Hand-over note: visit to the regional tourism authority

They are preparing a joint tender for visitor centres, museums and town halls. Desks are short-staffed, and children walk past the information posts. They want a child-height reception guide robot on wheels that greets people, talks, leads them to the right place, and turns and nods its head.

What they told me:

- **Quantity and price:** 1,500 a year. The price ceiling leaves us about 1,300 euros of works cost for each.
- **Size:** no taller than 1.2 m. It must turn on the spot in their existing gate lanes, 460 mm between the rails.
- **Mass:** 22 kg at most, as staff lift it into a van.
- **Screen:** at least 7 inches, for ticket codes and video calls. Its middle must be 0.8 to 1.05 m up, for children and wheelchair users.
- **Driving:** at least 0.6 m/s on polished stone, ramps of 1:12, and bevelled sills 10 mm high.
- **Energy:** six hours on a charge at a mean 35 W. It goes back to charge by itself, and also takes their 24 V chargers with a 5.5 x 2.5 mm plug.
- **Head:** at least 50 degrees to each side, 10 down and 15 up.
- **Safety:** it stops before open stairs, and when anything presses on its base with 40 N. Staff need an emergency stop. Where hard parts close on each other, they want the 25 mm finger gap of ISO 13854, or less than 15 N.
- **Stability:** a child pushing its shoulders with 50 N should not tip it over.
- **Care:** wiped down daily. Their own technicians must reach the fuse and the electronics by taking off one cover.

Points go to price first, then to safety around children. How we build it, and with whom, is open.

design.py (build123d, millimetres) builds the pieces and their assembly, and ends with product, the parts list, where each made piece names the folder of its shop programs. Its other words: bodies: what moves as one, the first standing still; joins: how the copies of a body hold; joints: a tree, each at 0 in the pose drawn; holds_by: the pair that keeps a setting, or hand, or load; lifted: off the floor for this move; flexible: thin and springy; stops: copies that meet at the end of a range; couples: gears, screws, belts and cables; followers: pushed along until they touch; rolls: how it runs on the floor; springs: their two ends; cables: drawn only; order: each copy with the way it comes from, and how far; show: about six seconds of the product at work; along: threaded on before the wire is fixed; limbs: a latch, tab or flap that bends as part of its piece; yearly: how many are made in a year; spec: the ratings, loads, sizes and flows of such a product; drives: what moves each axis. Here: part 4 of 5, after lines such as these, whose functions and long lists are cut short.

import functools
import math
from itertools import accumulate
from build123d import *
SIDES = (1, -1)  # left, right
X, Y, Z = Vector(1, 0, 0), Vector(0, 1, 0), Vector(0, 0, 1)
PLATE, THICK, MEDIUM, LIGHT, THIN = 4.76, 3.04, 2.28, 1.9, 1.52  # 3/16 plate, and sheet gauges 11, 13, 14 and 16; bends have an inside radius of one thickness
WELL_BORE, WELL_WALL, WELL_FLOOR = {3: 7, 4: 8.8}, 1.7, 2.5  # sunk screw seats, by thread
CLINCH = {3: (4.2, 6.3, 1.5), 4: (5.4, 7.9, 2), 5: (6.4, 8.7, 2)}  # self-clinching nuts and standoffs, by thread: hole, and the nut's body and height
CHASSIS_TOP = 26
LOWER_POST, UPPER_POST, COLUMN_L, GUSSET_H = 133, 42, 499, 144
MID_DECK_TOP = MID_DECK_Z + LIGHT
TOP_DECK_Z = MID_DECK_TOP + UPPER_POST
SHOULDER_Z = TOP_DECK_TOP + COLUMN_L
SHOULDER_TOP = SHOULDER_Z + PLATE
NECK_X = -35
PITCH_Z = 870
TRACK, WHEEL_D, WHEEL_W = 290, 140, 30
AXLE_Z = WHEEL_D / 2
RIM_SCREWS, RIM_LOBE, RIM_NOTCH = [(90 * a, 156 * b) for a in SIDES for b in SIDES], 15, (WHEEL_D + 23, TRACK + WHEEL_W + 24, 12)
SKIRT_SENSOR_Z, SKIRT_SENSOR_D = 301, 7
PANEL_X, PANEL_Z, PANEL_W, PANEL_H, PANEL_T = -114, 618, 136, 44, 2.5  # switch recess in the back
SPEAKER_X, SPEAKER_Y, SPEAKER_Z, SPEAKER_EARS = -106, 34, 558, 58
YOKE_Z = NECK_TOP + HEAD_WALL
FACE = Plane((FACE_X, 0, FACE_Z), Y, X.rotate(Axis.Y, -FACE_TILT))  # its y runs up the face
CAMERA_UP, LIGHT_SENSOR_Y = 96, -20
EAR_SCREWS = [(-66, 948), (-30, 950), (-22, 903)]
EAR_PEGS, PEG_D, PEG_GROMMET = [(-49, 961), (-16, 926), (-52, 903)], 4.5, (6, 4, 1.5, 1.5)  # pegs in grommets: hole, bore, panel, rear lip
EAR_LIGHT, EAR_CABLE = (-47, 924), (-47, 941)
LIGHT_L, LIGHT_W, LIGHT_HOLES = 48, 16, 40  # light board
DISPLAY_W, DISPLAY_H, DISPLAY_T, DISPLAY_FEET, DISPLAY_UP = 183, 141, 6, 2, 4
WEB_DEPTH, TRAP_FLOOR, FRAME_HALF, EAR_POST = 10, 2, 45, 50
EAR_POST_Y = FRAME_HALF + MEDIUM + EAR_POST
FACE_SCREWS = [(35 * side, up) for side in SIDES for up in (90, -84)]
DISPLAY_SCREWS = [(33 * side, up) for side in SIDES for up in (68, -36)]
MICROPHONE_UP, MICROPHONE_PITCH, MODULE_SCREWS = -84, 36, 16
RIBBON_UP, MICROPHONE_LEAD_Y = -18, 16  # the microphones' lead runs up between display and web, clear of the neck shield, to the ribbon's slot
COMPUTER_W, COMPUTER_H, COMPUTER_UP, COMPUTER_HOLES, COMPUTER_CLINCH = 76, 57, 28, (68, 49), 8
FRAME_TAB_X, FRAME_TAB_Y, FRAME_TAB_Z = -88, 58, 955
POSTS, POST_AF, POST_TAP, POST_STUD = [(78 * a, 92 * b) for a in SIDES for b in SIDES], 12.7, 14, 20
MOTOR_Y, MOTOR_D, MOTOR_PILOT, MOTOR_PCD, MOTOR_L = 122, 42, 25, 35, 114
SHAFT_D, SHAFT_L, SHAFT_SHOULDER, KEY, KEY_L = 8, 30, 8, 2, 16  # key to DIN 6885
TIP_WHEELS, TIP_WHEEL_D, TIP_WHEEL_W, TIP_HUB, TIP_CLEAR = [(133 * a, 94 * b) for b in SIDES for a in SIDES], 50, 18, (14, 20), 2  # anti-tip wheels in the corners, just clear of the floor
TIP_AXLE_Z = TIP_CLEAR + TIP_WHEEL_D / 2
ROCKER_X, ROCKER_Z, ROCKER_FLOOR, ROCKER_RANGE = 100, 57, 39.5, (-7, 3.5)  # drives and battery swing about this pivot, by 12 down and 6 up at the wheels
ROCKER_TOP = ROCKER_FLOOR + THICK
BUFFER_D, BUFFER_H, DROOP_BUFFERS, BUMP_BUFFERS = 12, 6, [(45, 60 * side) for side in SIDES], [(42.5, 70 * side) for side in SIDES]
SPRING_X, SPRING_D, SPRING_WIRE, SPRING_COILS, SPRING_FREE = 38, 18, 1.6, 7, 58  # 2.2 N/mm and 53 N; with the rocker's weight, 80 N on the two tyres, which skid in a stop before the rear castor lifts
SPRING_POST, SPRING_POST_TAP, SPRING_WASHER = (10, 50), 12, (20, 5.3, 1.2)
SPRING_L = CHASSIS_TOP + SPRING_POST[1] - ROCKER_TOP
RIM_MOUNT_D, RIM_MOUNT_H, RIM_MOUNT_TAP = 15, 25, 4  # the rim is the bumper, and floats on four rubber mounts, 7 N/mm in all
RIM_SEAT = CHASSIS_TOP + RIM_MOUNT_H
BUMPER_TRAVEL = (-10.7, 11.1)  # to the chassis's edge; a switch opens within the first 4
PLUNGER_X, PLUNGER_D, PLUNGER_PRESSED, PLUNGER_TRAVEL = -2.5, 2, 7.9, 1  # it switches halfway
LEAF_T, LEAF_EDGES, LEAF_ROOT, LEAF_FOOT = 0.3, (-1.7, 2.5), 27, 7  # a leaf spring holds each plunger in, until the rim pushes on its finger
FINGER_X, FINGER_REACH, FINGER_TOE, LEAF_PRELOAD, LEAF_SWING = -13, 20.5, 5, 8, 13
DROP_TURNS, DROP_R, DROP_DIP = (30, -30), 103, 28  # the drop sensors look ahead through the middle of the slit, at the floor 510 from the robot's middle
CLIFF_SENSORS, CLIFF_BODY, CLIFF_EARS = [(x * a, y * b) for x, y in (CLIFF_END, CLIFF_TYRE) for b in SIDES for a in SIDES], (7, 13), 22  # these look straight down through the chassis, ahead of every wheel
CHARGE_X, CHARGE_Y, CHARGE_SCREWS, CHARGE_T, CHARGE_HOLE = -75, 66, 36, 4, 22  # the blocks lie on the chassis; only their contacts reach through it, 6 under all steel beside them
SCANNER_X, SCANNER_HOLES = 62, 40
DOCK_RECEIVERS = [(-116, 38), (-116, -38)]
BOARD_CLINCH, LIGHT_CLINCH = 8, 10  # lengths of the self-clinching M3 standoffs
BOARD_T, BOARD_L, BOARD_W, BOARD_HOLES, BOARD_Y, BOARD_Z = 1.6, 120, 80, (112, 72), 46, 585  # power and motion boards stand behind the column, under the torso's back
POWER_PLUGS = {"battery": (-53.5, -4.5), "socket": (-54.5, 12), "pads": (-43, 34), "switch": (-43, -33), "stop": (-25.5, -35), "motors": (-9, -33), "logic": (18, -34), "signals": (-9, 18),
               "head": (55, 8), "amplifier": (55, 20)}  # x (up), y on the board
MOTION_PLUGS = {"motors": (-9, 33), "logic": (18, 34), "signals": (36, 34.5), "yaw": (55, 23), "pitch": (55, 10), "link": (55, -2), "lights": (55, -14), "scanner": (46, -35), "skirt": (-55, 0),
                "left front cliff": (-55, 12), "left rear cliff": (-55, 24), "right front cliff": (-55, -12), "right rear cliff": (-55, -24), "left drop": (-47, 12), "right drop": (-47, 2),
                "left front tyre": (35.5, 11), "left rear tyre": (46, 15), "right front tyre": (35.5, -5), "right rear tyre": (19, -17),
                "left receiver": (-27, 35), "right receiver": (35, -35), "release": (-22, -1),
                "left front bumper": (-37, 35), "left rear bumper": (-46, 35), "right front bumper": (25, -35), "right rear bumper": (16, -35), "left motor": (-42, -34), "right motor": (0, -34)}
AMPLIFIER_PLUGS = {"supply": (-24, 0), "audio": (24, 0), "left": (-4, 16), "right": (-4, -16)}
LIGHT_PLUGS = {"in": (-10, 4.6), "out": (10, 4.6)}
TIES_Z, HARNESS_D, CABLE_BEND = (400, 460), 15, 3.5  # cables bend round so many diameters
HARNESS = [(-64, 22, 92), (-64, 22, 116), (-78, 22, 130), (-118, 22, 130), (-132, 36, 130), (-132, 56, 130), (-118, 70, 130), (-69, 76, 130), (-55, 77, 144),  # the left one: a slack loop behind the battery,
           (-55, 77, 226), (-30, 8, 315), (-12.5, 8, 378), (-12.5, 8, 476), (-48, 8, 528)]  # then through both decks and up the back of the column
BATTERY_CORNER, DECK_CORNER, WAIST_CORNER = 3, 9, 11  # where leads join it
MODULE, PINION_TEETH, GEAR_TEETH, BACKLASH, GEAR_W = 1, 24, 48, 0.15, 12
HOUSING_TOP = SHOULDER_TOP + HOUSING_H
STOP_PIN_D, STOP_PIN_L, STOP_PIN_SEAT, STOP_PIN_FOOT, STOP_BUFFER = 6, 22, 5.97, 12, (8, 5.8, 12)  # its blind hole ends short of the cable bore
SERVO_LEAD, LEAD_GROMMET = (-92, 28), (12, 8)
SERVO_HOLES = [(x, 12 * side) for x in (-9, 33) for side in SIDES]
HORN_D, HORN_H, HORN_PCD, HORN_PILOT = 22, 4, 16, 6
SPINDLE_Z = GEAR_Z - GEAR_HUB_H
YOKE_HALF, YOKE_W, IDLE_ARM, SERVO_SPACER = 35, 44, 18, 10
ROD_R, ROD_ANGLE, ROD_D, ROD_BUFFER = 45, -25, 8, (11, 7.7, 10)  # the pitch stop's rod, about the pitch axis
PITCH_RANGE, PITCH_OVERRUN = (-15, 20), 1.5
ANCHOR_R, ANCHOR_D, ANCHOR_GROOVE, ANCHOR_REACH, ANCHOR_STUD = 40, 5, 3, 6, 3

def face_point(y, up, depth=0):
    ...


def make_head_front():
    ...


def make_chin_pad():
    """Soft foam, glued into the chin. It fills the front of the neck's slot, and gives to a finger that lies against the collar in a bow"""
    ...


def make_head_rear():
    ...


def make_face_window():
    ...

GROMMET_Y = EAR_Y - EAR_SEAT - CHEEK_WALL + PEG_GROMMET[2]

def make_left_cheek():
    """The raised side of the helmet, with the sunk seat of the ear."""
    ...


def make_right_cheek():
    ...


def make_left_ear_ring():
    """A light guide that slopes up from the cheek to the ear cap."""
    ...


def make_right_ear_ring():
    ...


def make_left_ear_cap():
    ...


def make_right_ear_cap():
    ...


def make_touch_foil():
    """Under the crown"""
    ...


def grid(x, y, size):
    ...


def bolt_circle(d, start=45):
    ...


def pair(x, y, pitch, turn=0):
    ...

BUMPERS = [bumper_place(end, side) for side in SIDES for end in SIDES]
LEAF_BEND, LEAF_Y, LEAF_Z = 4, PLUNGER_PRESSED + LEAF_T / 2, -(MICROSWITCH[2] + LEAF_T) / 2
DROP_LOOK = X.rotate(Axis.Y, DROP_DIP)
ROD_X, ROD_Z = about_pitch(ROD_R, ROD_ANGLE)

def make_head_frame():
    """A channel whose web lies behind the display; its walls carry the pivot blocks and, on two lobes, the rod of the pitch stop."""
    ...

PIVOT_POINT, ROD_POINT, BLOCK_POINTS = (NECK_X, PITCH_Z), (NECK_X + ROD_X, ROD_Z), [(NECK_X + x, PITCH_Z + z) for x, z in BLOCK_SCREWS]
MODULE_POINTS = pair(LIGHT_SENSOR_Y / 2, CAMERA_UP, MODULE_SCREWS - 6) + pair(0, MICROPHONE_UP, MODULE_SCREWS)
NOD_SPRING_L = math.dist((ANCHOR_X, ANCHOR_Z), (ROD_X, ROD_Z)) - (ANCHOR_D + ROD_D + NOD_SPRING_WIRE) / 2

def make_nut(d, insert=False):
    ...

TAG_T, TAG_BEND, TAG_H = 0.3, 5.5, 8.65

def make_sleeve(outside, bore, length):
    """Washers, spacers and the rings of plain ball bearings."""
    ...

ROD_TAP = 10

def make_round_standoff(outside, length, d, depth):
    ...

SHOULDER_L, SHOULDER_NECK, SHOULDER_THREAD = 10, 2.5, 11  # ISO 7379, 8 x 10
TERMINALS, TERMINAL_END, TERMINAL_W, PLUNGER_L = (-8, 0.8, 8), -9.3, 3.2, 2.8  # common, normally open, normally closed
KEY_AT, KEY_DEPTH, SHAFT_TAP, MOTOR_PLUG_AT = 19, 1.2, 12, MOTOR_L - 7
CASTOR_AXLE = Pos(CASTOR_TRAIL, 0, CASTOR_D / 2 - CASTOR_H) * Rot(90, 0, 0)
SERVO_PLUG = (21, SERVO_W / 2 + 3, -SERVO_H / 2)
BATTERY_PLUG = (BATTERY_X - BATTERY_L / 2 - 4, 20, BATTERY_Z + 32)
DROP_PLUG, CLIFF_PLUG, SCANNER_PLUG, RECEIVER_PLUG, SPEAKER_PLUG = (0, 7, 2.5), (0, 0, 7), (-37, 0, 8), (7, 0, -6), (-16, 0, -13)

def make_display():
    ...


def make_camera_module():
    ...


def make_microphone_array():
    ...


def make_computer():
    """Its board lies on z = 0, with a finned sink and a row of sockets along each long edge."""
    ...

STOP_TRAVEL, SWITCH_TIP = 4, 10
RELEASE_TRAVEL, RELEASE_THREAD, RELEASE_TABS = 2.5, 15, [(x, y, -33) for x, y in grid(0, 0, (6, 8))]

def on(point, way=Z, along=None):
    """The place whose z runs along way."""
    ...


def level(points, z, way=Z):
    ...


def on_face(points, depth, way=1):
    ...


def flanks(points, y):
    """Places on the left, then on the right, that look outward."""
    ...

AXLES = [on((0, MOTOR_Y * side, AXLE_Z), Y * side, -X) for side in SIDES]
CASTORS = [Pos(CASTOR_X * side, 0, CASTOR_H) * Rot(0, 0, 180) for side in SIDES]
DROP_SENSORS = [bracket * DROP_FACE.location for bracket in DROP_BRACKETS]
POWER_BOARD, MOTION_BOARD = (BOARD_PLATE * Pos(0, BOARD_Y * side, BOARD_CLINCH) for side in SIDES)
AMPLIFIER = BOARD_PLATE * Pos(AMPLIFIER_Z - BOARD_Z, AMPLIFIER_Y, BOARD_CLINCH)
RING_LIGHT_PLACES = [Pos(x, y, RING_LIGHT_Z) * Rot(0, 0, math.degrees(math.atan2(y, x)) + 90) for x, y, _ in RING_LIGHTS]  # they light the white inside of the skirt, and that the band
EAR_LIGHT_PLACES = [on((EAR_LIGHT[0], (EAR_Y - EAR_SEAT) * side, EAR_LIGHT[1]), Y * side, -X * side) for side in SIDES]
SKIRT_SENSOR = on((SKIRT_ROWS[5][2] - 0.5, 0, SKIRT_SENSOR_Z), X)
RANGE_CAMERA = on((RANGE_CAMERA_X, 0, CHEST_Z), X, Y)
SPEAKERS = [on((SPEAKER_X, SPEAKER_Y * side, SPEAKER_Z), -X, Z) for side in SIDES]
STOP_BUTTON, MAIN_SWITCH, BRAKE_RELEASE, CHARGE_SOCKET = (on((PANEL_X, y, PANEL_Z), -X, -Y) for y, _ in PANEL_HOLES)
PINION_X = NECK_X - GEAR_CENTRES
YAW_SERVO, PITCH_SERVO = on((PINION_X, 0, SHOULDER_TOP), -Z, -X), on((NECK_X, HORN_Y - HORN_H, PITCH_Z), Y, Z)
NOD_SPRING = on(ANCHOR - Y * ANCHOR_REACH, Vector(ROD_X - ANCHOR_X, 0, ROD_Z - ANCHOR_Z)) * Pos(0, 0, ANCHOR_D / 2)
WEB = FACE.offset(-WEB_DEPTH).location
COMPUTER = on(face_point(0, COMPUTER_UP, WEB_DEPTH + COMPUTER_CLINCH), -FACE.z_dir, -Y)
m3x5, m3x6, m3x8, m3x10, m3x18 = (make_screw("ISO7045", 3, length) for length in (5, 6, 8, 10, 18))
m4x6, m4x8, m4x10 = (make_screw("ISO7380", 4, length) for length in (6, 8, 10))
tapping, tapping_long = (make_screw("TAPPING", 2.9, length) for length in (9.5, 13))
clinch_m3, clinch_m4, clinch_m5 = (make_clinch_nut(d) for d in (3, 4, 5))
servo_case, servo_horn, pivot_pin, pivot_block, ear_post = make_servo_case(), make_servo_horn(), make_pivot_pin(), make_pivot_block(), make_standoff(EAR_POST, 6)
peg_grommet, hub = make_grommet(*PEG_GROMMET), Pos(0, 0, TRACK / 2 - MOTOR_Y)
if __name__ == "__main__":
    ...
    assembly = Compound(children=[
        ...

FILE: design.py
        *[PITCH_SERVO * p * m3x18 for p in level(SERVO_HOLES, SERVO_SPACER + THICK)],  # Pitch servo screw with thread lock
        make_head_frame(),  # Head frame
        *[on((FRAME_TAB_X + MEDIUM, FRAME_TAB_Y * side, FRAME_TAB_Z), X) * clinch_m4 for side in SIDES],  # Head frame nut
        *[on((x, FRAME_HALF * side, z), -Y * side) * clinch_m3 for side in SIDES for x, z in EAR_SCREWS],  # Ear post nut
        *[p * pivot_block for p in flanks([PIVOT_POINT], FRAME_HALF)],  # Pivot block
        *[p * m4x8 for p in flanks(BLOCK_POINTS, FRAME_HALF + MEDIUM)],  # Pivot block screw with thread lock
        *[p * m4x8 for p in flanks([PIVOT_POINT], FRAME_HALF + MEDIUM)],  # Pivot screw with thread lock
        on((ROD_POINT[0], 0, ROD_Z), Y) * make_round_standoff(ROD_D, 2 * FRAME_HALF, 4, ROD_TAP),  # Pitch stop rod
        *[p * make_sleeve(*ROD_BUFFER) for p in flanks([ROD_POINT], YOKE_HALF - (THICK + ROD_BUFFER[2]) / 2)],  # Pitch stop buffer
        *[p * m4x8 for p in flanks([ROD_POINT], FRAME_HALF + MEDIUM)],  # Pitch stop screw with thread lock
        WEB * make_display(),  # Display
        WEB * make_camera_module(),  # Face camera
        WEB * make_microphone_array(),  # Microphone array
        *[p * m3x6 for p in on_face(DISPLAY_SCREWS + MODULE_POINTS, WEB_DEPTH + MEDIUM, -1)],  # Face module screw
        *[COMPUTER * p * make_sleeve(CLINCH[3][0], 3, COMPUTER_CLINCH) for p in level(grid(0, 0, COMPUTER_HOLES), -COMPUTER_CLINCH)],  # Computer standoff
        COMPUTER * make_computer(),  # Computer
        *[COMPUTER * p * m3x6 for p in level(grid(0, 0, COMPUTER_HOLES), BOARD_T)],  # Computer screw
        make_head_front(),  # Head front
        *[on(face_point(y, up, WEB_DEPTH - TRAP_FLOOR), FACE.z_dir, FACE.y_dir) * make_nut(3) for y, up in FACE_SCREWS],  # Head front nut
        *[p * m3x8 for p in on_face(FACE_SCREWS, WEB_DEPTH + MEDIUM, -1)],  # Head front screw
        make_face_window(),  # Face window
        make_chin_pad(),  # Chin pad
        make_head_rear(),  # Head rear
        make_touch_foil(),  # Touch foil
        *[on((FRAME_TAB_X - WELL_FLOOR, FRAME_TAB_Y * side, FRAME_TAB_Z), -X) * m4x8 for side in SIDES],  # Head rear screw
        *[p * ear_post for p in flanks(EAR_SCREWS, FRAME_HALF + MEDIUM)],  # Ear post
        make_left_cheek(),  # Left cheek
        make_right_cheek(),  # Right cheek
        *[p * m3x8 for p in flanks(EAR_SCREWS, EAR_POST_Y + WELL_FLOOR)],  # Cheek screw
        *[place * p * tapping for place in EAR_LIGHT_PLACES for p in level(pair(0, 0, LIGHT_HOLES), BOARD_T)],  # Ear light screw
        *[p * peg_grommet for p in flanks(EAR_PEGS, GROMMET_Y)],  # Ear grommet
        make_left_ear_ring(),  # Left ear ring
        make_right_ear_ring(),  # Right ear ring
        make_left_ear_cap(),  # Left ear cap
        make_right_ear_cap(),  # Right ear cap
    ])


# ---------------------------------------------------------------- product

COARSE = {2.5: 0.45, 3: 0.5, 4: 0.7, 5: 0.8, 6: 1, 8: 1.25}
WHITE, SILVER, PALE_BLUE, DARK = "white plastic", "silver paint", "#9aa6dc plastic", "#0b0d14 plastic"


def listed(vector, digits=2):
    return [round(v, digits) + 0 for v in Vector(vector)]


def threads(d, points, way, depth, male=False, pitch=None):
    return [{"male": male, "d": d, "pitch": pitch or COARSE[d], "from": listed(p), "to": listed(Vector(p) + way * depth)} for p in points]


def made(names, material, finish, **more):
    return {name: {"folder": name.lower().replace(" ", "_"), "material": material, "finish": finish, **more} for name in names.split(", ")}


def standard(names, size):
    return {name: {"bought": size} for name in names.split(", ")}


def locked(places):
    """The names of the screws that turn or shake, and so have a patch of thread lock."""
    return ", ".join(f"{place} screw with thread lock" for place in places.split(", "))


def unit(name, material, finish, grams, *tapped):
    return {"bought": name, "material": material, "finish": finish, "grams": grams, **({"threads": sum(tapped, [])} if tapped else {})}


def some(name, last, first=1):
    return [f"{name}-{k}" for k in range(first, last + 1)]


def put(copies, way=None, travel=30, **more):
    copies = [c if c[0] == "@" or c[-1].isdigit() else c + "-1" for c in ([copies] if isinstance(copies, str) else copies)]
    return {"put": copies, **({"from": listed(way, 4), "travel": travel} if way else {}), **more}


def both_sides(name, count, travel=30, inward=1):
    """So many copies from the left, then as many from the right."""
    return [put(some(name, count), Y * inward, travel), put(some(name, 2 * count, count + 1), -Y * inward, travel)]


def group(name, steps, way, travel):
    return [{"group": name, "steps": steps}, put("@" + name, way, travel)]


def nth(name, count, k):
    """The k-th set of so many copies."""
    return some(name, count * k, count * (k - 1) + 1)


def drive_unit(k, side, out):
    return group(f"drive {k}", [
        put(f"{side} motor bracket"), put(nth("Motor bracket nut", 4, k), Z, 8), put(nth("Strap nut", 2, k), -Z, 8), put(f"Rocker bush-{k}", -out, 10),
        put([f"Gearmotor-{k}", f"Gearmotor shaft-{k}"], -out, 60), put(nth(locked("Gearmotor"), 4, k), out), put(f"Wheel key-{k}", -X, 10),
        *group(f"wheel {k}", [put(f"Wheel-{k}"), put(f"Tyre-{k}", in_place="poured")], out, 40),  # the tyre is pressed and cured onto the wheel in a mould
        put(f"Wheel washer-{k}", out), put(f"Wheel screw with thread lock-{k}", out)], Z, 60)


def castor_unit(k):
    return group(f"castor {k}", [put(f"Castor bridge-{k}"), put([f"Castor {part}-{k}" for part in ("head", "fork", "wheel")], -Z, 50), put(f"Castor nut-{k}", Z, 20)], Z, 80)


def drop_unit(k, look):
    return group(f"drop {k}", [put(f"Drop bracket-{k}"), put(f"Drop sensor-{k}", look, 15), put(nth("Drop sensor screw", 2, k), look, 15)], Z, 30)


def bearing(name, k, way, travel):
    return put([f"{name} bearing outer ring-{k}", f"{name} bearing inner ring-{k}"], way, travel)


def cable(d, *points):
    """A cable along a line of corners, which it rounds. They lie on the base until a body's name comes between them."""
    body, bodies, corners = "base", [], []
    for p in points:
        if isinstance(p, str):
            body = p
        else:
            bodies.append(body)
            corners.append(Vector(p))
    runs = [b - a for a, b in zip(corners, corners[1:])]
    cuts = [0, *(CABLE_BEND * d * math.tan(math.radians(a.get_angle(b)) / 2) for a, b in zip(runs, runs[1:])), 0]
    through = []
    for k, run in enumerate(runs):
        way, room = run.normalized(), run.length / max(cuts[k] + cuts[k + 1], run.length)
        ends = [(bodies[k], corners[k] + way * cuts[k] * room), (bodies[k + 1], corners[k + 1] - way * cuts[k + 1] * room)]
        through += [[on_body, listed(p, 1), listed(way)] for on_body, p in ends if not through or (p - Vector(through[-1][1])).length > 0.5]
    return {"d": d, "finish": "black rubber", "through": through}


def twin(d, aside, *points):
    """Two wires side by side."""
    return [cable(d, *[p if isinstance(p, str) else Vector(p) + aside * d / 2 * side for p in points]) for side in SIDES]


def spot(place, x, y, z):
    return (place * Pos(x, y, z)).position


def plug(place, at, high=8):
    """The top of a plug on a board."""
    return spot(place, *at, BOARD_T + high)


def behind(point, x=-48):
    """The place where a lead turns toward its plug on the power or motion board."""
    return Vector(x, point.Y, point.Z)


def harness(side, lane, start, end):
    """A lane of the harness on that side, from the corner of that number to a plug."""
    corners = [Vector(x, y * side, z) for x, y, z in HARNESS]
    ways = [(b - a).normalized() for a, b in zip(corners, corners[1:])]
    aside, points = X * lane[0] + Y * lane[1] * side, []
    for corner, before, after in zip(corners, ways[:1] + ways, ways + ways[-1:]):
        mitre = (before + after).normalized()
        points.append(corner + aside - before * aside.dot(mitre) / before.dot(mitre))
        aside -= mitre * 2 * aside.dot(mitre)
    return [*points[start:], behind(end), end]


def from_level(z, points):
    """It enters an upright run of the harness at that height."""
    return [(points[0].X, points[0].Y, z), *points]


def mirrored(way, side, aside=0):
    """A lead's way on that side of the base, so far beside its line."""
    return [p if isinstance(p, str) else Vector(p[0], (p[1] + aside) * side, p[2]) for p in way]


def bumper_wires(place, side, lane, end, *way):
    """From the common and the normally open terminal, which the leaf holds closed: a broken wire or leaf stops the robot too."""
    lugs = [spot(place, x, TERMINAL_END + 2, 0) + Z * TERMINAL_W / 2 for x in TERMINALS[:2]]
    return [cable(1, lug, lug + Z * 10, *mirrored(way, side, -k), *harness(side, (lane[0] + k / 2, lane[1]), 0, end + Z * k)) for k, lug in zip(SIDES, lugs)]


def service_loop(d, start, y, place, terminals):
    """Wires from a plug to a part in the torso's back. They hang down so far that the back can be laid aside."""
    loop_way = [start, behind(start, -56), (-56, (start.Y + y) / 2, 440), (-74, y, 440), (-74, y, 570)]
    return [cable(d, *[Vector(p) + Y * d * (k - (len(terminals) - 1) / 2) for p in loop_way], behind(spot(place, *end), -74), spot(place, *end)) for k, end in enumerate(terminals)]


def speaker_wire(start, place, y, pole):
    """From a pin of the amplifier's plug, with a loop like those of the switches."""
    end = spot(place, *SPEAKER_PLUG) + Y * pole
    return cable(1.4, start, (-62, start.Y + pole, start.Z), (-62, y, 435), (-72, y, 435), behind(end, -72), end)


def through_neck(k, side):
    """Round a slack loop, and up the spindle's bore, one of five side by side."""
    x, y = 4 * math.cos(math.radians(72 * k)), 4 * math.sin(math.radians(72 * k))
    return [(x - 54, 36 * side, 600), (x - 54, 1.5 * y, 600), (x - 54, 1.5 * y, 640), "neck", (NECK_X + x, y, SPINDLE_Z - 12), (NECK_X + x, y, YOKE_Z + 10)]


def to_computer(y):
    """From the yoke's floor in a slack loop before the pitch axis to a socket of the computer."""
    return [(NECK_X + 16, y * 0.4, YOKE_Z + 26), "head", (NECK_X + 29, y * 0.6, PITCH_Z - 4), spot(COMPUTER, -y, -COMPUTER_H / 2 - 22, 5), spot(COMPUTER, -y, -COMPUTER_H / 2, 5)]


def crown_socket(y):
    return [spot(COMPUTER, -y, COMPUTER_H / 2 + out, 5) for out in (14, 0)]


power, motion = ({name: plug(place, at) for name, at in plugs.items()} for place, plugs in ((POWER_BOARD, POWER_PLUGS), (MOTION_BOARD, MOTION_PLUGS)))
amplifier = {name: plug(AMPLIFIER, at, 6) for name, at in AMPLIFIER_PLUGS.items()}
lights = [{name: [spot(place, x, y + 2.6 + out, BOARD_T + 1.5) for out in (0, 5)] for name, (x, y) in LIGHT_PLUGS.items()} for place in RING_LIGHT_PLACES + EAR_LIGHT_PLACES]
motor_plugs = [spot(axle, MOTOR_D / 2 + 5, 0, -MOTOR_PLUG_AT) for axle in AXLES]


def base_leads(k, name, side):
    """The leads that each side of the base has."""
    tag, motor_plug, receiver_plug = Vector(CHARGE_X + TAG_BEND, CHARGE_Y * side, CHASSIS_TOP + CHARGE_T + TAG_H), motor_plugs[k], spot(Pos(*DOCK_RECEIVERS[k], TOP_DECK_Z), *RECEIVER_PLUG)
    drop = [spot(DROP_SENSORS[k], *p) for p in (DROP_PLUG, (0, 16, DROP_PLUG[2]), (0, 16, -16))]
    front, rear, front_tyre, rear_tyre = ([Vector(x, y, CHASSIS_TOP + up) + Vector(CLIFF_PLUG) for up in (0, 10)] for x, y in CLIFF_SENSORS if y * side > 0)
    under_motor = ["rocker", (60, 72, ROCKER_TOP + 3), (-24, 72, ROCKER_TOP + 3), "base", (-60, 44, 62)]
    return [
        cable(4.5, "rocker", motor_plug, *from_level(AXLE_Z, harness(side, (-2.5, 0), 0, motion[name + " motor"]))[:1], "base", *harness(side, (-2.5, 0), 1, motion[name + " motor"])),
        cable(2.2, tag, tag + Z * 14, (-72, 40 * side, 70), *harness(side, (0, 3.2), 0, power["pads"] + Z * 1.25 * side)),
        *bumper_wires(BUMPERS[2 * k], side, (2.4, 4.2), motion[name + " front bumper"], (120, 116, 48), (114, 84, 58), *under_motor),
        *bumper_wires(BUMPERS[2 * k + 1], side, (-2.4, 4.2), motion[name + " rear bumper"], (-98, 106, 42), (-90, 76, 46), (-78, 42, 70)),
        cable(2, *front, *mirrored(under_motor, side, -5), *harness(side, (2.4, -4.2), 0, motion[name + " front cliff"])),
        cable(2, *rear, (-96, 62 * side, 46), (-76, 24 * side, 72), *harness(side, (-2.4, -4.2), 0, motion[name + " rear cliff"])),
        cable(2, *front_tyre, (65, 116 * side, 35), (65, 88 * side, 43), *mirrored(under_motor, side, 5), *harness(side, (4.7, 3.4), 0, motion[name + " front tyre"])),
        cable(2, *rear_tyre, (-62, 108 * side, 44), (-62, 56 * side, 52), *harness(side, (-4.7, 3.4), 0, motion[name + " rear tyre"])),
        cable(1.6, receiver_plug, receiver_plug + X * 14, *from_level(receiver_plug.Z, harness(side, (0, 5.7), DECK_CORNER, motion[name + " receiver"]))),
        cable(2, *drop, (60, 62 * side, 222), (-36, 74 * side, 220), *harness(side, (4.7, -3.4), DECK_CORNER, motion[name + " drop"]))]


gusset_nuts = {k: (nth("Gusset nut", 4, 1)[k - 1::2], nth("Gusset nut", 4, 2)[k - 1::2]) for k in (1, 2)}  # in its foot, in its top
CLINCHED = {
    "Mid deck-1": some("Cover nut", 4), "Top deck-1": some("Light standoff", 8), "Board plate-1": some("Board standoff", 10),
    "Head frame-1": some("Head frame nut", 2) + some("Ear post nut", 6) + some("Computer standoff", 4),
    **{f"{side} motor bracket-1": nth("Motor bracket nut", 4, k) + nth("Strap nut", 2, k) for k, side in ((1, "Left"), (2, "Right"))}, **{f"Gusset-{k}": foot + top for k, (foot, top) in gusset_nuts.items()},
    **{f"Shell bracket-{k}": [f"Shell bracket nut-{k}"] for k in range(1, 5)}}

GEARMOTOR = "planetary gear motor 42 mm, 24 V 30 W, 30:1, 100 rpm, 2.1 N m, with magnetic quadrature encoder and suppression capacitors"
SERVO = "bus servo 12 V, metal gears 300:1, 2 N m rated, 4 N m stall, 20 rpm, with absolute magnetic encoder"
CASTOR, STOP_BUTTON_NAME = "swivel castor, stem or bolt hole 50 x 18, M8 x 15, 40 kg", "latching emergency stop button for a 16 mm hole, 30 mm mushroom head, 2 NC contacts"
SWITCH, SOCKET, F688 = "snap-in rocker switch for a 20 mm round hole, on-off, 10 A", "DC barrel socket 5.5 x 2.5 with an M12 neck, 30 V 5 A", "flanged ball bearing F688-2Z, 8 x 16 x 5"
MICROSWITCH_NAME, RIM_MOUNT = "subminiature microswitch 20 x 10, pin plunger 0.25 N, changeover, gold contacts 30 V 0.1 A, solder lugs", "rubber buffer mount 15 x 25 M4, two tapped holes, 40 Shore A"
RELEASE_NAME = "panel push button 16 mm, momentary, flush, 2 NC contacts, 5 A"
standoff_unit = lambda length, depth, grams: unit(f"brass hexagon standoff M3 x {length} with a 6 mm stud", "brass", "brass", grams, threads(3, [(0, 0, -0.75)], -Z, 5.25, True), threads(3, [(0, 0, length)], -Z, depth))
soft_unit = lambda name, grams: {**unit(name, "rubber", "black rubber", grams), "flexible": True}

product = {
    "name": "Reception guide robot",
    "yearly": 1500,
    "pieces": {
        **made("Base rim, Base cover, Skirt, Torso front, Torso rear, Left arm pad, Right arm pad, Head front, Head rear, Left cheek, Right cheek, Left ear cap, Right ear cap", "ABS", WHITE),
        **made("Shoulder cap, Neck collar, Neck shield", "ABS", SILVER),
        **made("Ring window, Left ear ring, Right ear ring", "PC", PALE_BLUE),
        **made("Face window, Chest window", "PC", DARK),
        **made("Chassis plate, Mid deck, Top deck, Rocker plate, Left motor bracket, Right motor bracket, Castor bridge, Battery tray, Battery strap", "steel DC01", "zinc steel"),
        **made("Drop bracket, Gusset, Shell bracket, Bearing retainer", "steel DC01", "zinc steel"),
        **made("Board plate, Shoulder plate, Yoke, Head frame", "aluminium 5052-H32", "aluminium"),
        **made("Column", "aluminium 6063-T6", "aluminium"),
        **made("Rocker post, Yaw housing, Yaw spindle, Bearing spacer, Pivot block", "aluminium 6061-T6", "aluminium"),
        **made("Lower post", "aluminium 6061-T6", "aluminium", threads=threads(5, [(0, 0, 0)], Z, POST_TAP) + threads(5, [(0, 0, LOWER_POST)], -Z, POST_TAP)),
        **made("Upper post", "aluminium 6061-T6", "aluminium", threads=threads(5, [(0, 0, 0)], Z, POST_TAP) + threads(5, [(0, 0, UPPER_POST)], -Z, POST_TAP)),
        **made("Pivot pin", "stainless steel 420", "stainless steel"),
        **made("Corner axle", "free-cutting steel 11SMnPb30", "zinc steel"),
        **made("Nod arm", "mild steel S235", "zinc steel"),
        **made("Rocker spring, Nod spring", "spring steel", "spring steel"),
        **made("Bumper leaf", "stainless spring steel 301", "stainless steel", flexible=True),
        **made("Charge contact", "brass C360", "nickel"),
        **made("Wheel", "aluminium A380", "aluminium"),
        **made("Tyre", "rubber", "black rubber"),
        **made("Yaw gear, Yaw pinion", "acetal (POM)", WHITE),
        **made("Charge block", "acetal (POM)", "black plastic"),
        **made("Battery pad, Chin pad", "foam", "black foam"),
        **made("Power board, Motion board, Amplifier board, Light board", "FR4", "green"),
        "Gearmotor": unit(GEARMOTOR, "steel", "zinc steel", 660, threads(4, bolt_circle(MOTOR_PCD), -Z, 8)),
        "Gearmotor shaft": unit(GEARMOTOR, "steel", "bright steel", 21, threads(4, [(0, 0, SHAFT_L)], -Z, SHAFT_TAP)),
        "Wheel key": unit("parallel key DIN6885 A 2 x 2 x 16, steel C45", "steel C45", "bright steel", 0.5),
        "Castor head": unit(CASTOR, "zinc steel", "zinc steel", 34, threads(8, [(0, 0, 0)], Z, 15, True)),
        "Castor fork": unit(CASTOR, "zinc steel", "zinc steel", 57),
        "Castor wheel": unit(CASTOR, "rubber", "grey", 32),
        "Corner wheel": unit("wheel 50 x 18, plain bore 8, hub 20 long, rubber on polypropylene, 40 kg", "PP", "grey", 28),
        "Spring anchor with thread lock": unit("grooved anchor post for a tension spring, M3, 5 x 8.5", "stainless steel", "stainless steel", 1.3, threads(3, [(0, 0, 0)], -Z, ANCHOR_STUD, True)),
        "Servo": unit(SERVO, "aluminium", "black", 110, threads(3, SERVO_HOLES, -Z, 6)),
        "Servo horn": unit(SERVO, "steel", "bright steel", 12, threads(2.5, [(x, y, HORN_H) for x, y in bolt_circle(HORN_PCD)], -Z, HORN_H - 0.3)),
        **standard("Yaw bearing outer ring, Yaw bearing inner ring", "BEARING 6805"),
        "Pitch bearing outer ring": unit(F688, "bearing steel", "bright steel", 3.2),
        "Pitch bearing inner ring": unit(F688, "bearing steel", "bright steel", 1.3),
        "Battery": unit("lithium-ion battery pack 24 V 12 Ah, with 15 A protection board and thermistor", "plastic", "blue plastic", 1750),
        "Laser scanner": unit("laser scanner 360 degrees, 12 m, 5 V 2 W, in a closed housing", "plastic", "black plastic", 150, threads(3, grid(0, 0, (SCANNER_HOLES, SCANNER_HOLES)), Z, 6)),
        "Drop sensor": unit("time-of-flight distance sensor 5 to 200 cm, 3 degree beam, analogue, 3.3 V", "plastic", "black plastic", 4),
        "Cliff sensor": unit("infrared cliff sensor, triangulating, switches at 5 cm, 3 ms, 3.3 V", "plastic", "black plastic", 1.5),
        "Bumper switch": unit(MICROSWITCH_NAME, "pbt", "black plastic", 1.6),
        "Bumper switch plunger": unit(MICROSWITCH_NAME, "pbt", "red plastic", 0.02),
        "Rim mount plate": unit(RIM_MOUNT, "zinc steel", "zinc steel", 1.8, threads(4, [(0, 0, 0)], Z, RIM_MOUNT_TAP)),
        "Rim mount rubber": soft_unit(RIM_MOUNT, 4.5),
        "Rocker bush": unit("flanged plain bush 8 x 10 x 7.5, flange 15, plastic", "pa6, filled", "grey plastic", 0.45),
        "Rocker screw with thread lock": unit("shoulder screw 8 x 10, M6, ISO 7379, 12.9", "alloy steel", "blackened steel", 11, threads(6, [(0, 0, -SHOULDER_NECK)], -Z, SHOULDER_THREAD - SHOULDER_NECK, True)),
        "Spring post": unit("aluminium round standoff M5 x 50, tapped at both ends, outside 10", "aluminium", "aluminium", 9.5, *[threads(5, [(0, 0, SPRING_POST[1] / 2 * side)], -Z * side, SPRING_POST_TAP) for side in SIDES]),
        "Spring washer": unit("large or penny washer M5, 20 x 1.2, zinc steel", "zinc steel", "zinc steel", 2.7),
        "Dock receiver": unit("infrared receiver 38 kHz in a holder, 3.3 V", "plastic", "black plastic", 4, threads(3, pair(0, 0, 12, 90), -Z, 6)),
        "Presence sensor": unit("infrared proximity sensor 7 mm, 3.3 V", "plastic", "black plastic", 2),
        "Range camera": unit("USB depth camera, 5 V 1.5 W", "aluminium", "black", 70),
        "Speaker": unit("boxed loudspeaker 50 x 34, 8 ohm 2 W", "plastic", "black plastic", 30),
        "Display": unit("8 inch display 1024 x 768 with backlight driver, 5 V 2.5 W", "glass", "black glass", 210, threads(3, DISPLAY_SCREWS, Z, 4.5)),
        "Face camera": unit("camera module 2 megapixels with light sensor, 3.3 V", "plastic", "black plastic", 3, threads(3, MODULE_POINTS[:2], Z, 4.4)),
        "Microphone array": unit("digital microphone array, 3.3 V", "plastic", "black plastic", 3, threads(3, MODULE_POINTS[2:], Z, 4.4)),
        "Computer": unit("single-board computer with Wi-Fi and heat sink, 2 GB, 5 V 5 W", "FR4", "green", 75),
        "Touch foil": {**unit("self-adhesive capacitive touch foil 60 x 40", "PET", "copper", 2), "flexible": True},
        "Emergency stop body": unit(STOP_BUTTON_NAME, "pa6", "black plastic", 5, threads(16, [(0, 0, -9.5)], Z, 9, True, 1)),
        "Emergency stop head": unit(STOP_BUTTON_NAME, "pa6", "red plastic", 6),
        "Emergency stop nut": unit(STOP_BUTTON_NAME, "pa6", "grey plastic", 1.5, threads(16, [(0, 0, 0)], Z, 4, pitch=1)),
        "Emergency stop contacts": unit(STOP_BUTTON_NAME, "pa6", "grey plastic", 5),
        "Main switch body": unit(SWITCH, "pa6", "black plastic", 4.1),
        "Main switch rocker": unit(SWITCH, "pc", "black plastic", 1.6),
        "Brake release body": unit(RELEASE_NAME, "stainless steel 304", "stainless steel", 13.7, threads(16, [(0, 0, 0)], -Z, RELEASE_THREAD, True, 1)),
        "Brake release button": unit(RELEASE_NAME, "stainless steel 304", "stainless steel", 2.3),
        "Brake release nut": unit(RELEASE_NAME, "brass, nickel-plated", "nickel", 2.4, threads(16, [(0, 0, -PANEL_T)], -Z, 3, pitch=1)),
        "Charge socket": unit(SOCKET, "pa6, glass-filled", "black plastic", 2.6, threads(12, [(0, 0, -14)], Z, 14, True, 1)),
        "Charge socket nut": unit(SOCKET, "brass, nickel-plated", "nickel", 2.1, threads(12, [(0, 0, -PANEL_T)], -Z, 4.3, pitch=1)),
        **standard("Board standoff", f"STANDOFF M3x{BOARD_CLINCH}"),
        **standard("Light standoff", f"STANDOFF M3x{LIGHT_CLINCH}"),
        **standard("Computer standoff", f"STANDOFF M3x{COMPUTER_CLINCH}"),
        **standard("Ear post nut", "CLINCH M3"),
        **standard("Strap nut, Cover nut, Gusset nut, Shell bracket nut, Head frame nut", "CLINCH M4"),
        **standard("Motor bracket nut", "CLINCH M5"),
        "Ear post": standoff_unit(EAR_POST, 6, 11),
        "Servo spacer": unit("aluminium round spacer M3 x 10, plain, outside 6", "aluminium", "aluminium", 0.55),
        "Pitch stop rod": unit("aluminium round standoff M4 x 90, tapped at both ends, outside 8", "aluminium", "aluminium", 11.5, *[threads(4, [(0, 0, FRAME_HALF * side)], -Z * side, ROD_TAP) for side in SIDES]),
        "Wheel washer": unit("large or penny washer ISO7093 M4, 12 x 1, zinc steel", "zinc steel", "zinc steel", 0.77),
        "Charge tag": unit("solder tag M4, tail bent up 90 deg", "brass, tinned", "tinned", 0.15),
        "Spindle circlip": {**unit("shaft circlip DIN 471 25 x 1.2, groove 23.9 x 1.3", "spring steel", "blackened steel", 1.8), "flexible": True},
        "Yaw stop buffer": unit("rubber sleeve for a 6 mm pin, 5.8 x 8 x 12", "rubber", "black rubber", 0.3),
        "Pitch stop buffer": unit("rubber sleeve for an 8 mm rod, 7.7 x 11 x 10", "rubber", "black rubber", 0.5),
        "Ear grommet": soft_unit("rubber grommet for a 6 mm hole, 6 x 4, 1.5 mm panel", 0.23),
        "Lead grommet": soft_unit("push-in rubber grommet for a 12 mm hole, 12 x 8, 5 mm panel", 0.8),
        "Mid deck grommet": soft_unit("oval push-in rubber grommet for a 42 x 24 slot, 2 mm panel", 2.2),
        "Top deck grommet": soft_unit("oval push-in rubber grommet for a 42 x 24 slot, 3 mm panel", 2.5),
        "Cable tie": {**unit("cable tie 4.8 x 250, nylon, 220 N", "pa6", "black plastic", 1.6), "flexible": True},
        **standard("Rocker buffer", f"FOOT {BUFFER_D}x{BUFFER_H}"),
        **standard("Yaw stop pin", f"ISO2338 {STOP_PIN_D}x{STOP_PIN_L}"),
        **standard("Castor nut", "ISO7040 M8"),
        **standard("Charge contact nut", "ISO10511 M4"),
        **standard("Head front nut", "ISO4032 M3"),
        **standard("Post stud with thread lock", f"ISO4026 M5x{POST_STUD}"),
        **standard(locked("Motor bracket"), "ISO7380 M5x10"),
        **standard("Top deck screw, Column foot screw, " + locked("Spring"), "ISO7380 M5x12"),
        **standard("Lower post screw, Shoulder plate screw, " + locked("Rocker post"), "ISO7380 M5x16"),
        **standard("Rim screw with nylon patch", "ISO7380 M4x6"),  # no liquid lock on ABS
        **standard("Charge block screw, Board plate screw, Cover screw, Gusset foot screw, Gusset screw, Skirt screw, Shell bracket screw, Torso rear screw, Cap screw, Head rear screw", "ISO7380 M4x8"),
        **standard(locked("Gearmotor, Bridge, Rim mount, Pivot, Pivot block, Pitch stop"), "ISO7380 M4x8"),
        **standard(locked("Wheel, Corner axle, Battery strap, Yoke"), "ISO7380 M4x10"),
        **standard("Housing screw", "ISO4762 M4x50"),
        **standard("Drop sensor screw", "ISO7045 M3x5"),
        **standard("Board screw, Ring light screw, Drop bracket screw, Cliff sensor screw, Scanner screw, Face module screw, Computer screw", "ISO7045 M3x6"),
        **standard("Receiver screw, Head front screw, Cheek screw, " + locked("Gear"), "ISO7045 M3x8"),
        **standard(locked("Yaw servo"), "ISO7045 M3x10"),
        **standard(locked("Pitch servo"), "ISO7045 M3x18"),
        **standard(locked("Bumper switch"), "ISO7045 M2x10"),
        **standard(locked("Horn"), "ISO4762 M2.5x5"),
        **standard(locked("Pinion"), "ISO4762 M2.5x20"),
        **standard("Ring screw, Range camera screw, Speaker screw, Ear light screw", "TAPPING 2.9x9.5"),
        **standard("Torso front screw, Arm pad screw, Collar screw", "TAPPING 2.9x13"),
    },

    "bodies": {
        "base": ["Chassis plate-1"],
        **{f"{side} wheel": [f"{name}-{k}" for name in ("Gearmotor shaft", "Wheel key", "Wheel", "Tyre", "Wheel washer", "Wheel screw with thread lock")] for k, side in ((1, "left"), (2, "right"))},
        "rocker": ["Rocker plate-1", "Left motor bracket-1", "Right motor bracket-1", *some("Motor bracket nut", 8), *some("Strap nut", 4), *some(locked("Motor bracket"), 8), *some("Rocker bush", 2), *some("Gearmotor", 2),
                   *some(locked("Gearmotor"), 8), "Battery tray-1", *some("Battery pad", 3), "Battery-1", "Battery strap-1", *some(locked("Battery strap"), 4)],
        "bumper": ["Base rim-1", *some("Rim mount plate", 8, 5), *some("Rim screw with nylon patch", 4)],
        **{f"bumper plunger {k}": [f"Bumper switch plunger-{k}"] for k in range(1, 5)},
        **{f"corner wheel {k}": [f"Corner wheel-{k}"] for k in range(1, 5)},
        **{f"{end} castor {part}": [f"Castor {part}-{k}"] for k, end in ((1, "front"), (2, "rear")) for part in ("fork", "wheel")},
        "pinion": ["Servo horn-1", "Yaw pinion-1", *some(locked("Pinion"), 4)],
        "neck": ["Yaw spindle-1", *some("Yaw bearing inner ring", 2), "Bearing spacer-1", "Spindle circlip-1", "Yaw stop pin-1", "Yaw stop buffer-1", "Yaw gear-1", *some(locked("Gear"), 2), "Neck collar-1", "Neck shield-1", "Yoke-1", *some("Collar screw", 4),
                 *some(locked("Yoke"), 4), *some("Pitch bearing outer ring", 2), "Servo-2", *some("Servo spacer", 4), *some(locked("Pitch servo"), 4)],
        "nod arm": ["Nod arm-1", "Servo horn-2", *some(locked("Horn"), 4), "Spring anchor with thread lock-1", "Nod spring-1"],
        "head": ["Head frame-1", *some("Pivot pin", 2), *some("Pitch bearing inner ring", 2), *some("Pivot block", 2), *some(locked("Pivot block"), 4), *some(locked("Pivot"), 2),
                 "Pitch stop rod-1", *some("Pitch stop buffer", 2), *some(locked("Pitch stop"), 2), *some("Head frame nut", 2), *some("Ear post nut", 6), "Display-1", "Face camera-1",
                 "Microphone array-1", *some("Face module screw", 8), *some("Computer standoff", 4), "Computer-1", *some("Computer screw", 4), "Head front-1", *some("Head front nut", 4), *some("Head front screw", 4), "Face window-1",
                 "Chin pad-1", "Head rear-1", "Touch foil-1", *some("Head rear screw", 2), *some("Ear post", 6), *some("Cheek screw", 6), *some("Light board", 6, 5), *some("Ear light screw", 4), *some("Ear grommet", 6),
                 *[f"{side} {name}-1" for side in ("Left", "Right") for name in ("cheek", "ear ring", "ear cap")]],
        "stop button": ["Emergency stop head-1"],
        "switch": ["Main switch rocker-1"],
        "brake release": ["Brake release button-1"],
    },
    "joins": [
        *[[f"Tyre-{k}", f"Wheel-{k}", "overmould"] for k in (1, 2)],
        ["Battery pad-1", "Battery tray-1", "glue"], ["Battery pad-2", "Battery tray-1", "glue"], ["Battery pad-3", "Battery strap-1", "glue"],
        ["Presence sensor-1", "Skirt-1", "glue"], ["Chest window-1", "Torso front-1", "glue"], ["Face window-1", "Head front-1", "glue"], ["Touch foil-1", "Head rear-1", "glue"], ["Chin pad-1", "Head front-1", "glue"],
        *[[f"Rocker buffer-{k}", host, "glue"] for k, host in enumerate(2 * ["Chassis plate-1"] + 2 * ["Mid deck-1"], 1)],
        ["Rocker bush-1", "Left motor bracket-1", "press"], ["Rocker bush-2", "Right motor bracket-1", "press"],
        *[[copy, "Head front-1", "glue"] for copy in some("Head front nut", 4)],
        *[[f"Cable tie-{k}", "Column-1", "tie"] for k in (1, 2)],
        *[[copy, sheet, "press"] for sheet, copies in CLINCHED.items() for copy in copies],  # they clinch: the sheet flows into a groove of the shank
        ["Main switch body-1", "Torso rear-1", "snap"],
        ["Yaw bearing inner ring-2", "Yaw spindle-1", "press"],
        *[[f"Pitch bearing outer ring-{k}", "Yoke-1", "press"] for k in (1, 2)],
        ["Yaw stop pin-1", "Yaw spindle-1", "press"], ["Yaw stop buffer-1", "Yaw stop pin-1", "press"], *[[copy, "Pitch stop rod-1", "press"] for copy in some("Pitch stop buffer", 2)],
        *[join for side, grommets in (("Left", some("Ear grommet", 3)), ("Right", some("Ear grommet", 6, 4))) for copy in grommets for join in ([copy, f"{side} cheek-1", "snap"], [f"{side} ear cap-1", copy, "press"])],
        ["Lead grommet-1", "Shoulder plate-1", "snap"], *[[copy, deck + "-1", "snap"] for deck in ("Mid deck", "Top deck") for copy in some(deck + " grommet", 2)],
    ],
    "joints": [
        {"name": "rocker", "type": "hinge", "on": "base", "moves": "rocker", "at": [ROCKER_X, 0, ROCKER_Z], "axis": [0, 1, 0], "range": list(ROCKER_RANGE), "lifted": True},  # the wheels drop where the floor does
        *[{"name": f"{side} wheel", "type": "hinge", "on": "rocker", "moves": f"{side} wheel", "at": [0, TRACK / 2 * way, AXLE_Z], "axis": [0, 1, 0]} for side, way in (("left", 1), ("right", -1))],  # without power their shorted windings brake them
        *[joint for end, place in zip(("front", "rear"), CASTORS) for joint in (
            {"name": f"{end} swivel", "type": "hinge", "on": "base", "moves": f"{end} castor fork", "at": listed(place.position), "axis": [0, 0, 1]},
            {"name": f"{end} castor wheel", "type": "hinge", "on": f"{end} castor fork", "moves": f"{end} castor wheel", "at": listed((place * CASTOR_AXLE).position), "axis": [0, 1, 0]})],
        {"name": "bumper", "type": "slide", "on": "base", "moves": "bumper", "at": [0, 0, RIM_SEAT], "axis": [1, 0, 0], "range": list(BUMPER_TRAVEL)},  # it gives sideways too
        *[{"name": f"bumper plunger {k}", "type": "slide", "on": "base", "moves": f"bumper plunger {k}", "at": listed(spot(place, PLUNGER_X, PLUNGER_PRESSED, 0)), "axis": listed(spot(place, 0, 1, 0) - place.position, 4),
           "range": [0, PLUNGER_TRAVEL]} for k, place in enumerate(BUMPERS, 1)],
        *[{"name": f"corner wheel {k}", "type": "hinge", "on": "base", "moves": f"corner wheel {k}", "at": [x, y, TIP_AXLE_Z], "axis": [0, 1, 0]} for k, (x, y) in enumerate(TIP_WHEELS, 1)],
        {"name": "head yaw", "type": "hinge", "on": "base", "moves": "neck", "at": [NECK_X, 0, HOUSING_TOP], "axis": [0, 0, 1], "range": [-60, 60]},  # its padded stops lie 3 degrees past each end
        {"name": "yaw pinion", "type": "hinge", "on": "base", "moves": "pinion", "at": [PINION_X, 0, SHOULDER_TOP], "axis": [0, 0, 1]},
        {"name": "head pitch", "type": "hinge", "on": "neck", "moves": "nod arm", "at": [NECK_X, 0, PITCH_Z], "axis": [0, -1, 0], "range": list(PITCH_RANGE)},  # it has no brake, and without power may sink onto its padded stop
        {"name": "head give", "type": "hinge", "on": "nod arm", "moves": "head", "at": [NECK_X, 0, PITCH_Z], "axis": [0, -1, 0], "range": [0, PITCH_RANGE[1] + PITCH_OVERRUN]},  # the chin lifts off whatever lies under it
        {"name": "stop button", "type": "slide", "on": "base", "moves": "stop button", "at": listed(STOP_BUTTON.position), "axis": [1, 0, 0], "range": [0, STOP_TRAVEL], "holds_by": ["Emergency stop head-1", "Emergency stop body-1"]},
        {"name": "main switch", "type": "hinge", "on": "base", "moves": "switch", "at": listed(MAIN_SWITCH.position), "axis": [0, 1, 0], "range": [0, 2 * SWITCH_TIP], "holds_by": ["Main switch rocker-1", "Main switch body-1"]},
        {"name": "brake release", "type": "slide", "on": "base", "moves": "brake release", "at": listed(BRAKE_RELEASE.position), "axis": [1, 0, 0], "range": [0, RELEASE_TRAVEL]},
    ],
    "limbs": [{"name": f"bumper lever {k}", "of": f"Bumper leaf-{k}", "box": [[FINGER_X - FINGER_TOE - 1, -FINGER_REACH - 1, LEAF_EDGES[0] - 0.5], [LEAF_ROOT - 2, LEAF_Y + 1, LEAF_EDGES[1] + 0.5]],
               "at": listed(spot(place, LEAF_ROOT - 2, LEAF_Y, 0)), "axis": listed(spot(place, 0, 0, -1) - place.position), "range": [0, LEAF_SWING]} for k, place in enumerate(BUMPERS, 1)],
    "stops": [{"joint": "rocker", "at": ROCKER_RANGE[0], "between": ["Rocker plate-1", "Rocker buffer-1"]}, {"joint": "rocker", "at": ROCKER_RANGE[1], "between": ["Battery strap-1", "Rocker buffer-3"]},
              *[{"joint": "bumper", "at": end, "between": ["Base rim-1", "Chassis plate-1"]} for end in BUMPER_TRAVEL],
              {"joint": "head give", "at": 0, "between": ["Pitch stop rod-1", "Nod arm-1"]}, {"joint": "head give", "at": PITCH_RANGE[1] + PITCH_OVERRUN, "between": ["Pitch stop buffer-1", "Yoke-1"]}],
    "followers": [follower for k in range(1, 5) for follower in ({"joint": f"bumper lever {k}", "between": [f"bumper lever {k}", "Base rim-1"], "toward": -1},
                                                                 {"joint": f"bumper plunger {k}", "between": [f"Bumper switch plunger-{k}", f"bumper lever {k}"], "toward": 1})],
    "couples": [{"follows": "yaw pinion", "drive": "head yaw", "ratio": -GEAR_TEETH / PINION_TEETH, "between": ["Yaw pinion-1", "Yaw gear-1"]}],
    "springs": [{"copy": "Rocker spring-1", "from": ["rocker", [SPRING_X, 0, ROCKER_TOP]], "to": ["base", [SPRING_X, 0, ROCKER_TOP + SPRING_L]]},
                {"copy": "Nod spring-1", "from": ["nod arm", listed(NOD_SPRING.position)], "to": ["head", listed(spot(NOD_SPRING, 0, 0, NOD_SPRING_L))]},
                *[{"copy": f"Rim mount rubber-{k}", "from": ["base", [x, y, CHASSIS_TOP]], "to": ["bumper", [x, y, RIM_SEAT]]} for k, (x, y) in enumerate(RIM_SCREWS, 1)]],
    "drives": [
        *[{"joint": f"{side} wheel", "by": [f"Gearmotor-{k}", f"Gearmotor shaft-{k}"], "rated": 1.5, "peak": 4, "speed": 600} for k, side in ((1, "left"), (2, "right"))],
        {"joint": "head yaw", "by": ["Servo-1", "Servo horn-1"], "rated": 1, "peak": 3, "speed": 60},  # held to this by the servo's current limit
        {"joint": "head pitch", "by": ["Servo-2", "Servo horn-2"], "rated": 1.5, "peak": 1.5, "speed": 45},  # limited too, for fingers at the nape
    ],
    "rolls": {"along": [1, 0, 0], "wheels": [["left wheel", "Tyre-1"], ["right wheel", "Tyre-2"], ["front castor wheel", "Castor wheel-1"], ["rear castor wheel", "Castor wheel-2"]]},
    # Rails
    #   24 V, 10 A: battery (15 A protection), fuse and main switch. The charge socket and the two charge contacts feed it through a diode each, from a charger outside.
    #   24 V drives, 7 A: through two relays in series on the power board; it feeds both bridges on the motion board, and the 12 V converter.
    #     Each relay's coil runs through its own contact of the stop button, and is switched by the controller, which closes them only on a fresh start command. Nothing bridges either relay.
    #     The controller reads both contacts and the rail, and so finds a welded relay. A cord in the charge socket holds the first relay off.
    #   24 V release, 0.5 A: a transistor on the power board, which is on only while both contacts of the stop button are closed and the first relay is called. It charges the drives' rail
    #     through 47 ohms before the second relay closes, and holds the brake relay of the motion board up.
    #     When that relay drops (stop button, main switch, fuse, flat pack, pulled plug), its back contacts short both motors' windings: the robot brakes, and creeps at 30 mm/s on a 1:12 ramp.
    #     The brake release on the back opens both shorts while it is held, for pushing the robot by hand.
    #   12 V, 3 A: converter on the power board, behind the relays; both servos.
    #   5 V, 3 A: converter on the power board; computer, display, range camera, ear lights and amplifier, 2.6 A in all. It stays on after a stop.
    #   5 V, 2 A: converter on the motion board; scanner and ring lights, 0.6 A in all. It stays on after a stop.
    #   3.3 V, 0.3 A: converter on the motion board; controller, inertial sensor, encoders, drop and cliff sensors, dock receivers, presence sensor. It stays on after a stop.
    # Drivers and inputs
    #   Gearmotors: one DRV8871 each on the motion board, limited to 3 A, which brakes by shorting the windings; one six-core cable each carries winding and encoder.
    #   Servos: their own drivers and encoders, on a one-wire bus from the motion board; one three-core cable each.
    #   Scanner, bumper switches, cliff sensors, dock receivers, ring lights: plugs of the motion board, which has a serial link to the computer.
    #   Drop sensors, presence sensor: plugs of the motion board, on analogue inputs; so are the volts of battery, drives, stop contacts, charge socket and charge contacts.
    #     A cliff sensor that loses the floor stops the drives. Full speed needs the floor's echo in both drop sensors and a clear scan; else, and in reverse, the robot keeps to 0.2 m/s.
    #   Range camera, face camera, microphones, touch foil, display, ear lights, sound: sockets of the computer.
    # Plugs on the power and motion boards: two are alike only where their pins and volts are
    #   Battery XT30; main switch NV 2; drives' rail VH 2; charge socket and contacts XA 2; logic supply XA 3; brake release XA 4; 5 V outlets XH 2; servos XH 3; stop button XH 4; gearmotors XH 6;
    #   bumper switches PH 2; 3.3 V sensors PH 3; debug PH 5; stop signals PH 7; ring lights ZH 2; serial link ZH 3; scanner ZH 4.
    "cables": [
        cable(5, "rocker", BATTERY_PLUG, Vector(BATTERY_PLUG) - X * 16, "base", *harness(1, (2.5, 0), BATTERY_CORNER, power["battery"])),
        *base_leads(0, "left", 1), *base_leads(1, "right", -1),
        cable(2.5, *[spot(Pos(SCANNER_X - out, 0, MID_DECK_TOP), *SCANNER_PLUG) for out in (0, 14)], *from_level(MID_DECK_TOP + 5, harness(-1, (2.5, 0), DECK_CORNER, motion["scanner"]))),
        *twin(1, X, *lights[3]["in"], (-36, -84, 218), *harness(-1, (0, -3.2), DECK_CORNER, motion["lights"])),
        *[wire for a, b, x, y in ((3, 0, 84, -30), (0, 1, 84, 30), (1, 2, -56, 40)) for wire in twin(1, Z, *lights[a]["out"], (x, y, 215), *lights[b]["in"][::-1])],
        cable(2, spot(SKIRT_SENSOR, 0, 0, -18), (41, 0, SKIRT_SENSOR_Z), (41, 0, 364), (41, 27, 364), (-11, 27, 364), *harness(1, (0, -3.2), WAIST_CORNER, motion["skirt"])),
        *[cable(d, power[name], behind(power[name], -38), behind(motion[name], -38), motion[name]) for name, d in (("motors", 4), ("logic", 3), ("signals", 3.5))],
        *service_loop(2.4, power["switch"], 12, MAIN_SWITCH, [(0, y, -22) for y in (-3.5, 3.5)]),
        *service_loop(1.4, power["stop"], 0, STOP_BUTTON, [(x, y, -34) for x, y in grid(0, 0, (8.8, 13.3))]),
        *service_loop(1.8, motion["release"], -7, BRAKE_RELEASE, RELEASE_TABS),
        *service_loop(2, power["socket"], -14, CHARGE_SOCKET, [(0, y, -18.5) for y in (-4, 4)]),
        cable(2.5, power["amplifier"], behind(power["amplifier"], -38), behind(amplifier["supply"], -38), amplifier["supply"]),
        cable(3, motion["yaw"], behind(motion["yaw"], -64), (-68, 10, 644), (-86, 13, 682), (*SERVO_LEAD, SHOULDER_Z - 12), spot(YAW_SERVO, SERVO_PLUG[0], SERVO_LEAD[1], SERVO_PLUG[2]), spot(YAW_SERVO, *SERVO_PLUG)),
        cable(3.5, power["head"], behind(power["head"]), *through_neck(1, 1), *to_computer(20)),
        cable(2.5, motion["link"], behind(motion["link"]), *through_neck(4, -1), *to_computer(-10)),
        cable(3, motion["pitch"], behind(motion["pitch"]), *through_neck(0, -1), (NECK_X + 18, 0, 842), (NECK_X + 31, 6, 872), spot(PITCH_SERVO, *SERVO_PLUG) + X * 13, spot(PITCH_SERVO, *SERVO_PLUG)),
        cable(3, spot(RANGE_CAMERA, -30, 0, -12), spot(RANGE_CAMERA, -30, 0, -36), (14, -30, 656), (-58, -30, 656), *through_neck(3, -1), *to_computer(-20)),
        cable(2.5, amplifier["audio"], behind(amplifier["audio"]), *through_neck(2, 1), *to_computer(10)),
        *[speaker_wire(amplifier[name] + Z * pole, place, SPEAKER_Y * side + pole, pole) for name, side, place in zip(("left", "right"), SIDES, SPEAKERS) for pole in SIDES],
        cable(0.5, "head", face_point(0, RIBBON_UP, WEB_DEPTH - DISPLAY_FEET), face_point(0, RIBBON_UP, WEB_DEPTH + COMPUTER_CLINCH + 5), spot(COMPUTER, 0, -COMPUTER_H / 2, 5)),
        cable(0.5, "head", face_point(0, CAMERA_UP - 5, WEB_DEPTH - 2.5), face_point(0, 80, WEB_DEPTH - 2.5), face_point(0, 80, WEB_DEPTH + 8), *crown_socket(0)),
        *twin(1, Y, "head", *[face_point(MICROPHONE_LEAD_Y, up, WEB_DEPTH - DISPLAY_FEET / 2) for up in (MICROPHONE_UP + 5, RIBBON_UP)], face_point(MICROPHONE_LEAD_Y, RIBBON_UP, WEB_DEPTH + 6),
              spot(COMPUTER, -26, -COMPUTER_H / 2 - 12, 5), spot(COMPUTER, -26, -COMPUTER_H / 2, 5)),
        cable(1, "head", (NECK_X - 28, 8, 1042), (NECK_X - 28, 8, 935), (NECK_X - 5, 8, 935), (NECK_X - 5, 9, 1000), *crown_socket(10)),  # its loop lets the back of the head be laid aside
        *[wire for light, side in zip(lights[4:], SIDES) for wire in twin(
            1, X, "head", light["in"][0], (EAR_CABLE[0] + 2 * side, 127 * side, EAR_CABLE[1] + 1), (EAR_CABLE[0], 100 * side, EAR_CABLE[1] + 1), (-44, 62 * side, 984), (-32, 40 * side, 997), *crown_socket(22 * side))],
    ],
    # Service: the back of the torso comes off by four screws, and bares the fuse, all three boards and their plugs. The four lower post screws let the chassis out downward, with bumper, drives
    # and battery, on the slack of the harness. With the ears and the back of the head off, the two pivot screws free the face with its frame.
    "order": [
        put("Chassis plate"), put(some("Rocker buffer", 2), Z), put("Spring post", Z), put(locked("Spring"), -Z),
        put(some("Cliff sensor", 8), Z), put(some("Cliff sensor screw", 16), Z),
        *group("rocker", [
            put("Rocker plate"), *drive_unit(1, "Left", Y), *drive_unit(2, "Right", -Y), put(some(locked("Motor bracket"), 8), -Z), *both_sides("Rocker post", 1, inward=-1), *both_sides(locked("Rocker"), 1)], Z, 70),
        put(some(locked("Rocker post"), 4), -Z), put("Rocker spring", Z, 50), put("Spring washer", Z), put(locked("Spring") + "-2", Z),
        *castor_unit(1), *castor_unit(2), put(some(locked("Bridge"), 8), Z),
        *[step for k in range(1, 5) for step in group(f"corner {k}", [put(f"Corner axle-{k}"), put(f"Corner wheel-{k}", Y, 40)], Z, 60)], put(some(locked("Corner axle"), 8), -Z),
        *[step for k, place in enumerate(BUMPERS, 1) for step in group(f"bumper switch {k}", [
            put(f"Bumper leaf-{k}"), put([f"Bumper switch-{k}", f"Bumper switch plunger-{k}"], spot(place, 0, 0, 1) - place.position, 10)], Z, 30)], put(some(locked("Bumper switch"), 8), Z),
        *[put([f"Rim mount plate-{k}", f"Rim mount rubber-{k}", f"Rim mount plate-{k + 4}"], Z) for k in range(1, 5)], put(some(locked("Rim mount"), 4), -Z),
        *[step for k in (1, 2) for step in group(f"charge block {k}", [put(f"Charge block-{k}"), put(f"Charge contact-{k}", -Z), put(f"Charge tag-{k}", Z), put(f"Charge contact nut-{k}", Z)], Z, 30)],
        put(some("Charge block screw", 4), Z),
        put("Battery tray", Z, 60), put(some("Battery pad", 2), Z), put("Battery", Z, 60),
        *group("strap", [put("Battery strap"), put("Battery pad-3", -Z, 50)], Z, 60), put(some(locked("Battery strap"), 4), Z),
        put(some("Lower post", 4), Z, 130), put(some("Lower post screw", 4), -Z), put(some("Post stud with thread lock", 4), Z),
        *group("mid deck", [put("Mid deck"), put(some("Cover nut", 4), -Z, 8), put(some("Mid deck grommet", 2), Z), put(some("Rocker buffer", 4, 3), -Z), put("Laser scanner", Z), put(some("Scanner screw", 4), -Z)], Z, 30),
        put(some("Upper post", 4), Z, 60),
        put("Base rim", Z, 200), put(some("Rim screw with nylon patch", 4), Z, 60),
        *group("cover", [put("Base cover"), put("Ring window", Z), put(some("Ring screw", 4), -Z)], Z, 160), put(some("Cover screw", 4), Z, 50),
        *group("column", [
            put("Top deck"), put(some("Light standoff", 8), -Z), put(some("Top deck grommet", 2), Z), put("Column", Z), put(some("Column foot screw", 4), -Z),
            *[step for (k, (foot, top)), side in zip(gusset_nuts.items(), SIDES) for step in group(f"gusset {k}", [put(f"Gusset-{k}"), put(foot, Z, 8), put(top, -Z, 8)], Y * side, 30)],
            put(some("Gusset foot screw", 4), -Z), *both_sides("Gusset screw", 2),
            put(some("Light board", 4), Z), put(some("Ring light screw", 8), Z), put(some("Dock receiver", 2), -Z), put(some("Receiver screw", 4), Z),
            *[step for k, turn in enumerate(DROP_TURNS, 1) for step in drop_unit(k, DROP_LOOK.rotate(Axis.Z, turn))], put(some("Drop bracket screw", 4), Z)], Z, 40),
        put(some("Top deck screw", 4), Z),
        *group("skirt", [put("Skirt"), put("Presence sensor", -X)], Z, 520), put(some("Skirt screw", 4), Z, 140),
        *[step for k, side in enumerate((1, 1, -1, -1), 1) for step in group(f"bracket {k}", [put(f"Shell bracket-{k}"), put(f"Shell bracket nut-{k}", X, 8)], Y * side, 30)],
        *both_sides("Shell bracket screw", 4), put(some("Cable tie", 2), in_place="tied"),
        *group("boards", [put("Board plate"), put(some("Board standoff", 10), X), put(["Power board", "Motion board", "Amplifier board"], -X), put(some("Board screw", 10), -X)], -X, 110), put(some("Board plate screw", 3), -X),
        *group("yaw unit", [
            put("Shoulder plate"), put("Lead grommet", Z), put(["Servo-1", "Servo horn-1"], Z), put(some(locked("Yaw servo"), 4), -Z), put("Yaw pinion", -Z), put(some(locked("Pinion"), 4), -Z), put("Yaw housing", Z),
            *group("spindle", [put("Yaw spindle"), put("Yaw stop pin", X), put("Yaw stop buffer", X), put("Bearing retainer", -Z, 90), bearing("Yaw", 2, -Z, 70), put("Bearing spacer", -Z, 65), bearing("Yaw", 1, -Z, 40),
                               put("Spindle circlip", -Z, 35)], Z, 75),
            put(some("Housing screw", 4), Z, 60), put("Yaw gear", -Z), *both_sides(locked("Gear"), 1)], Z, 40),
        put(some("Shoulder plate screw", 4), Z),
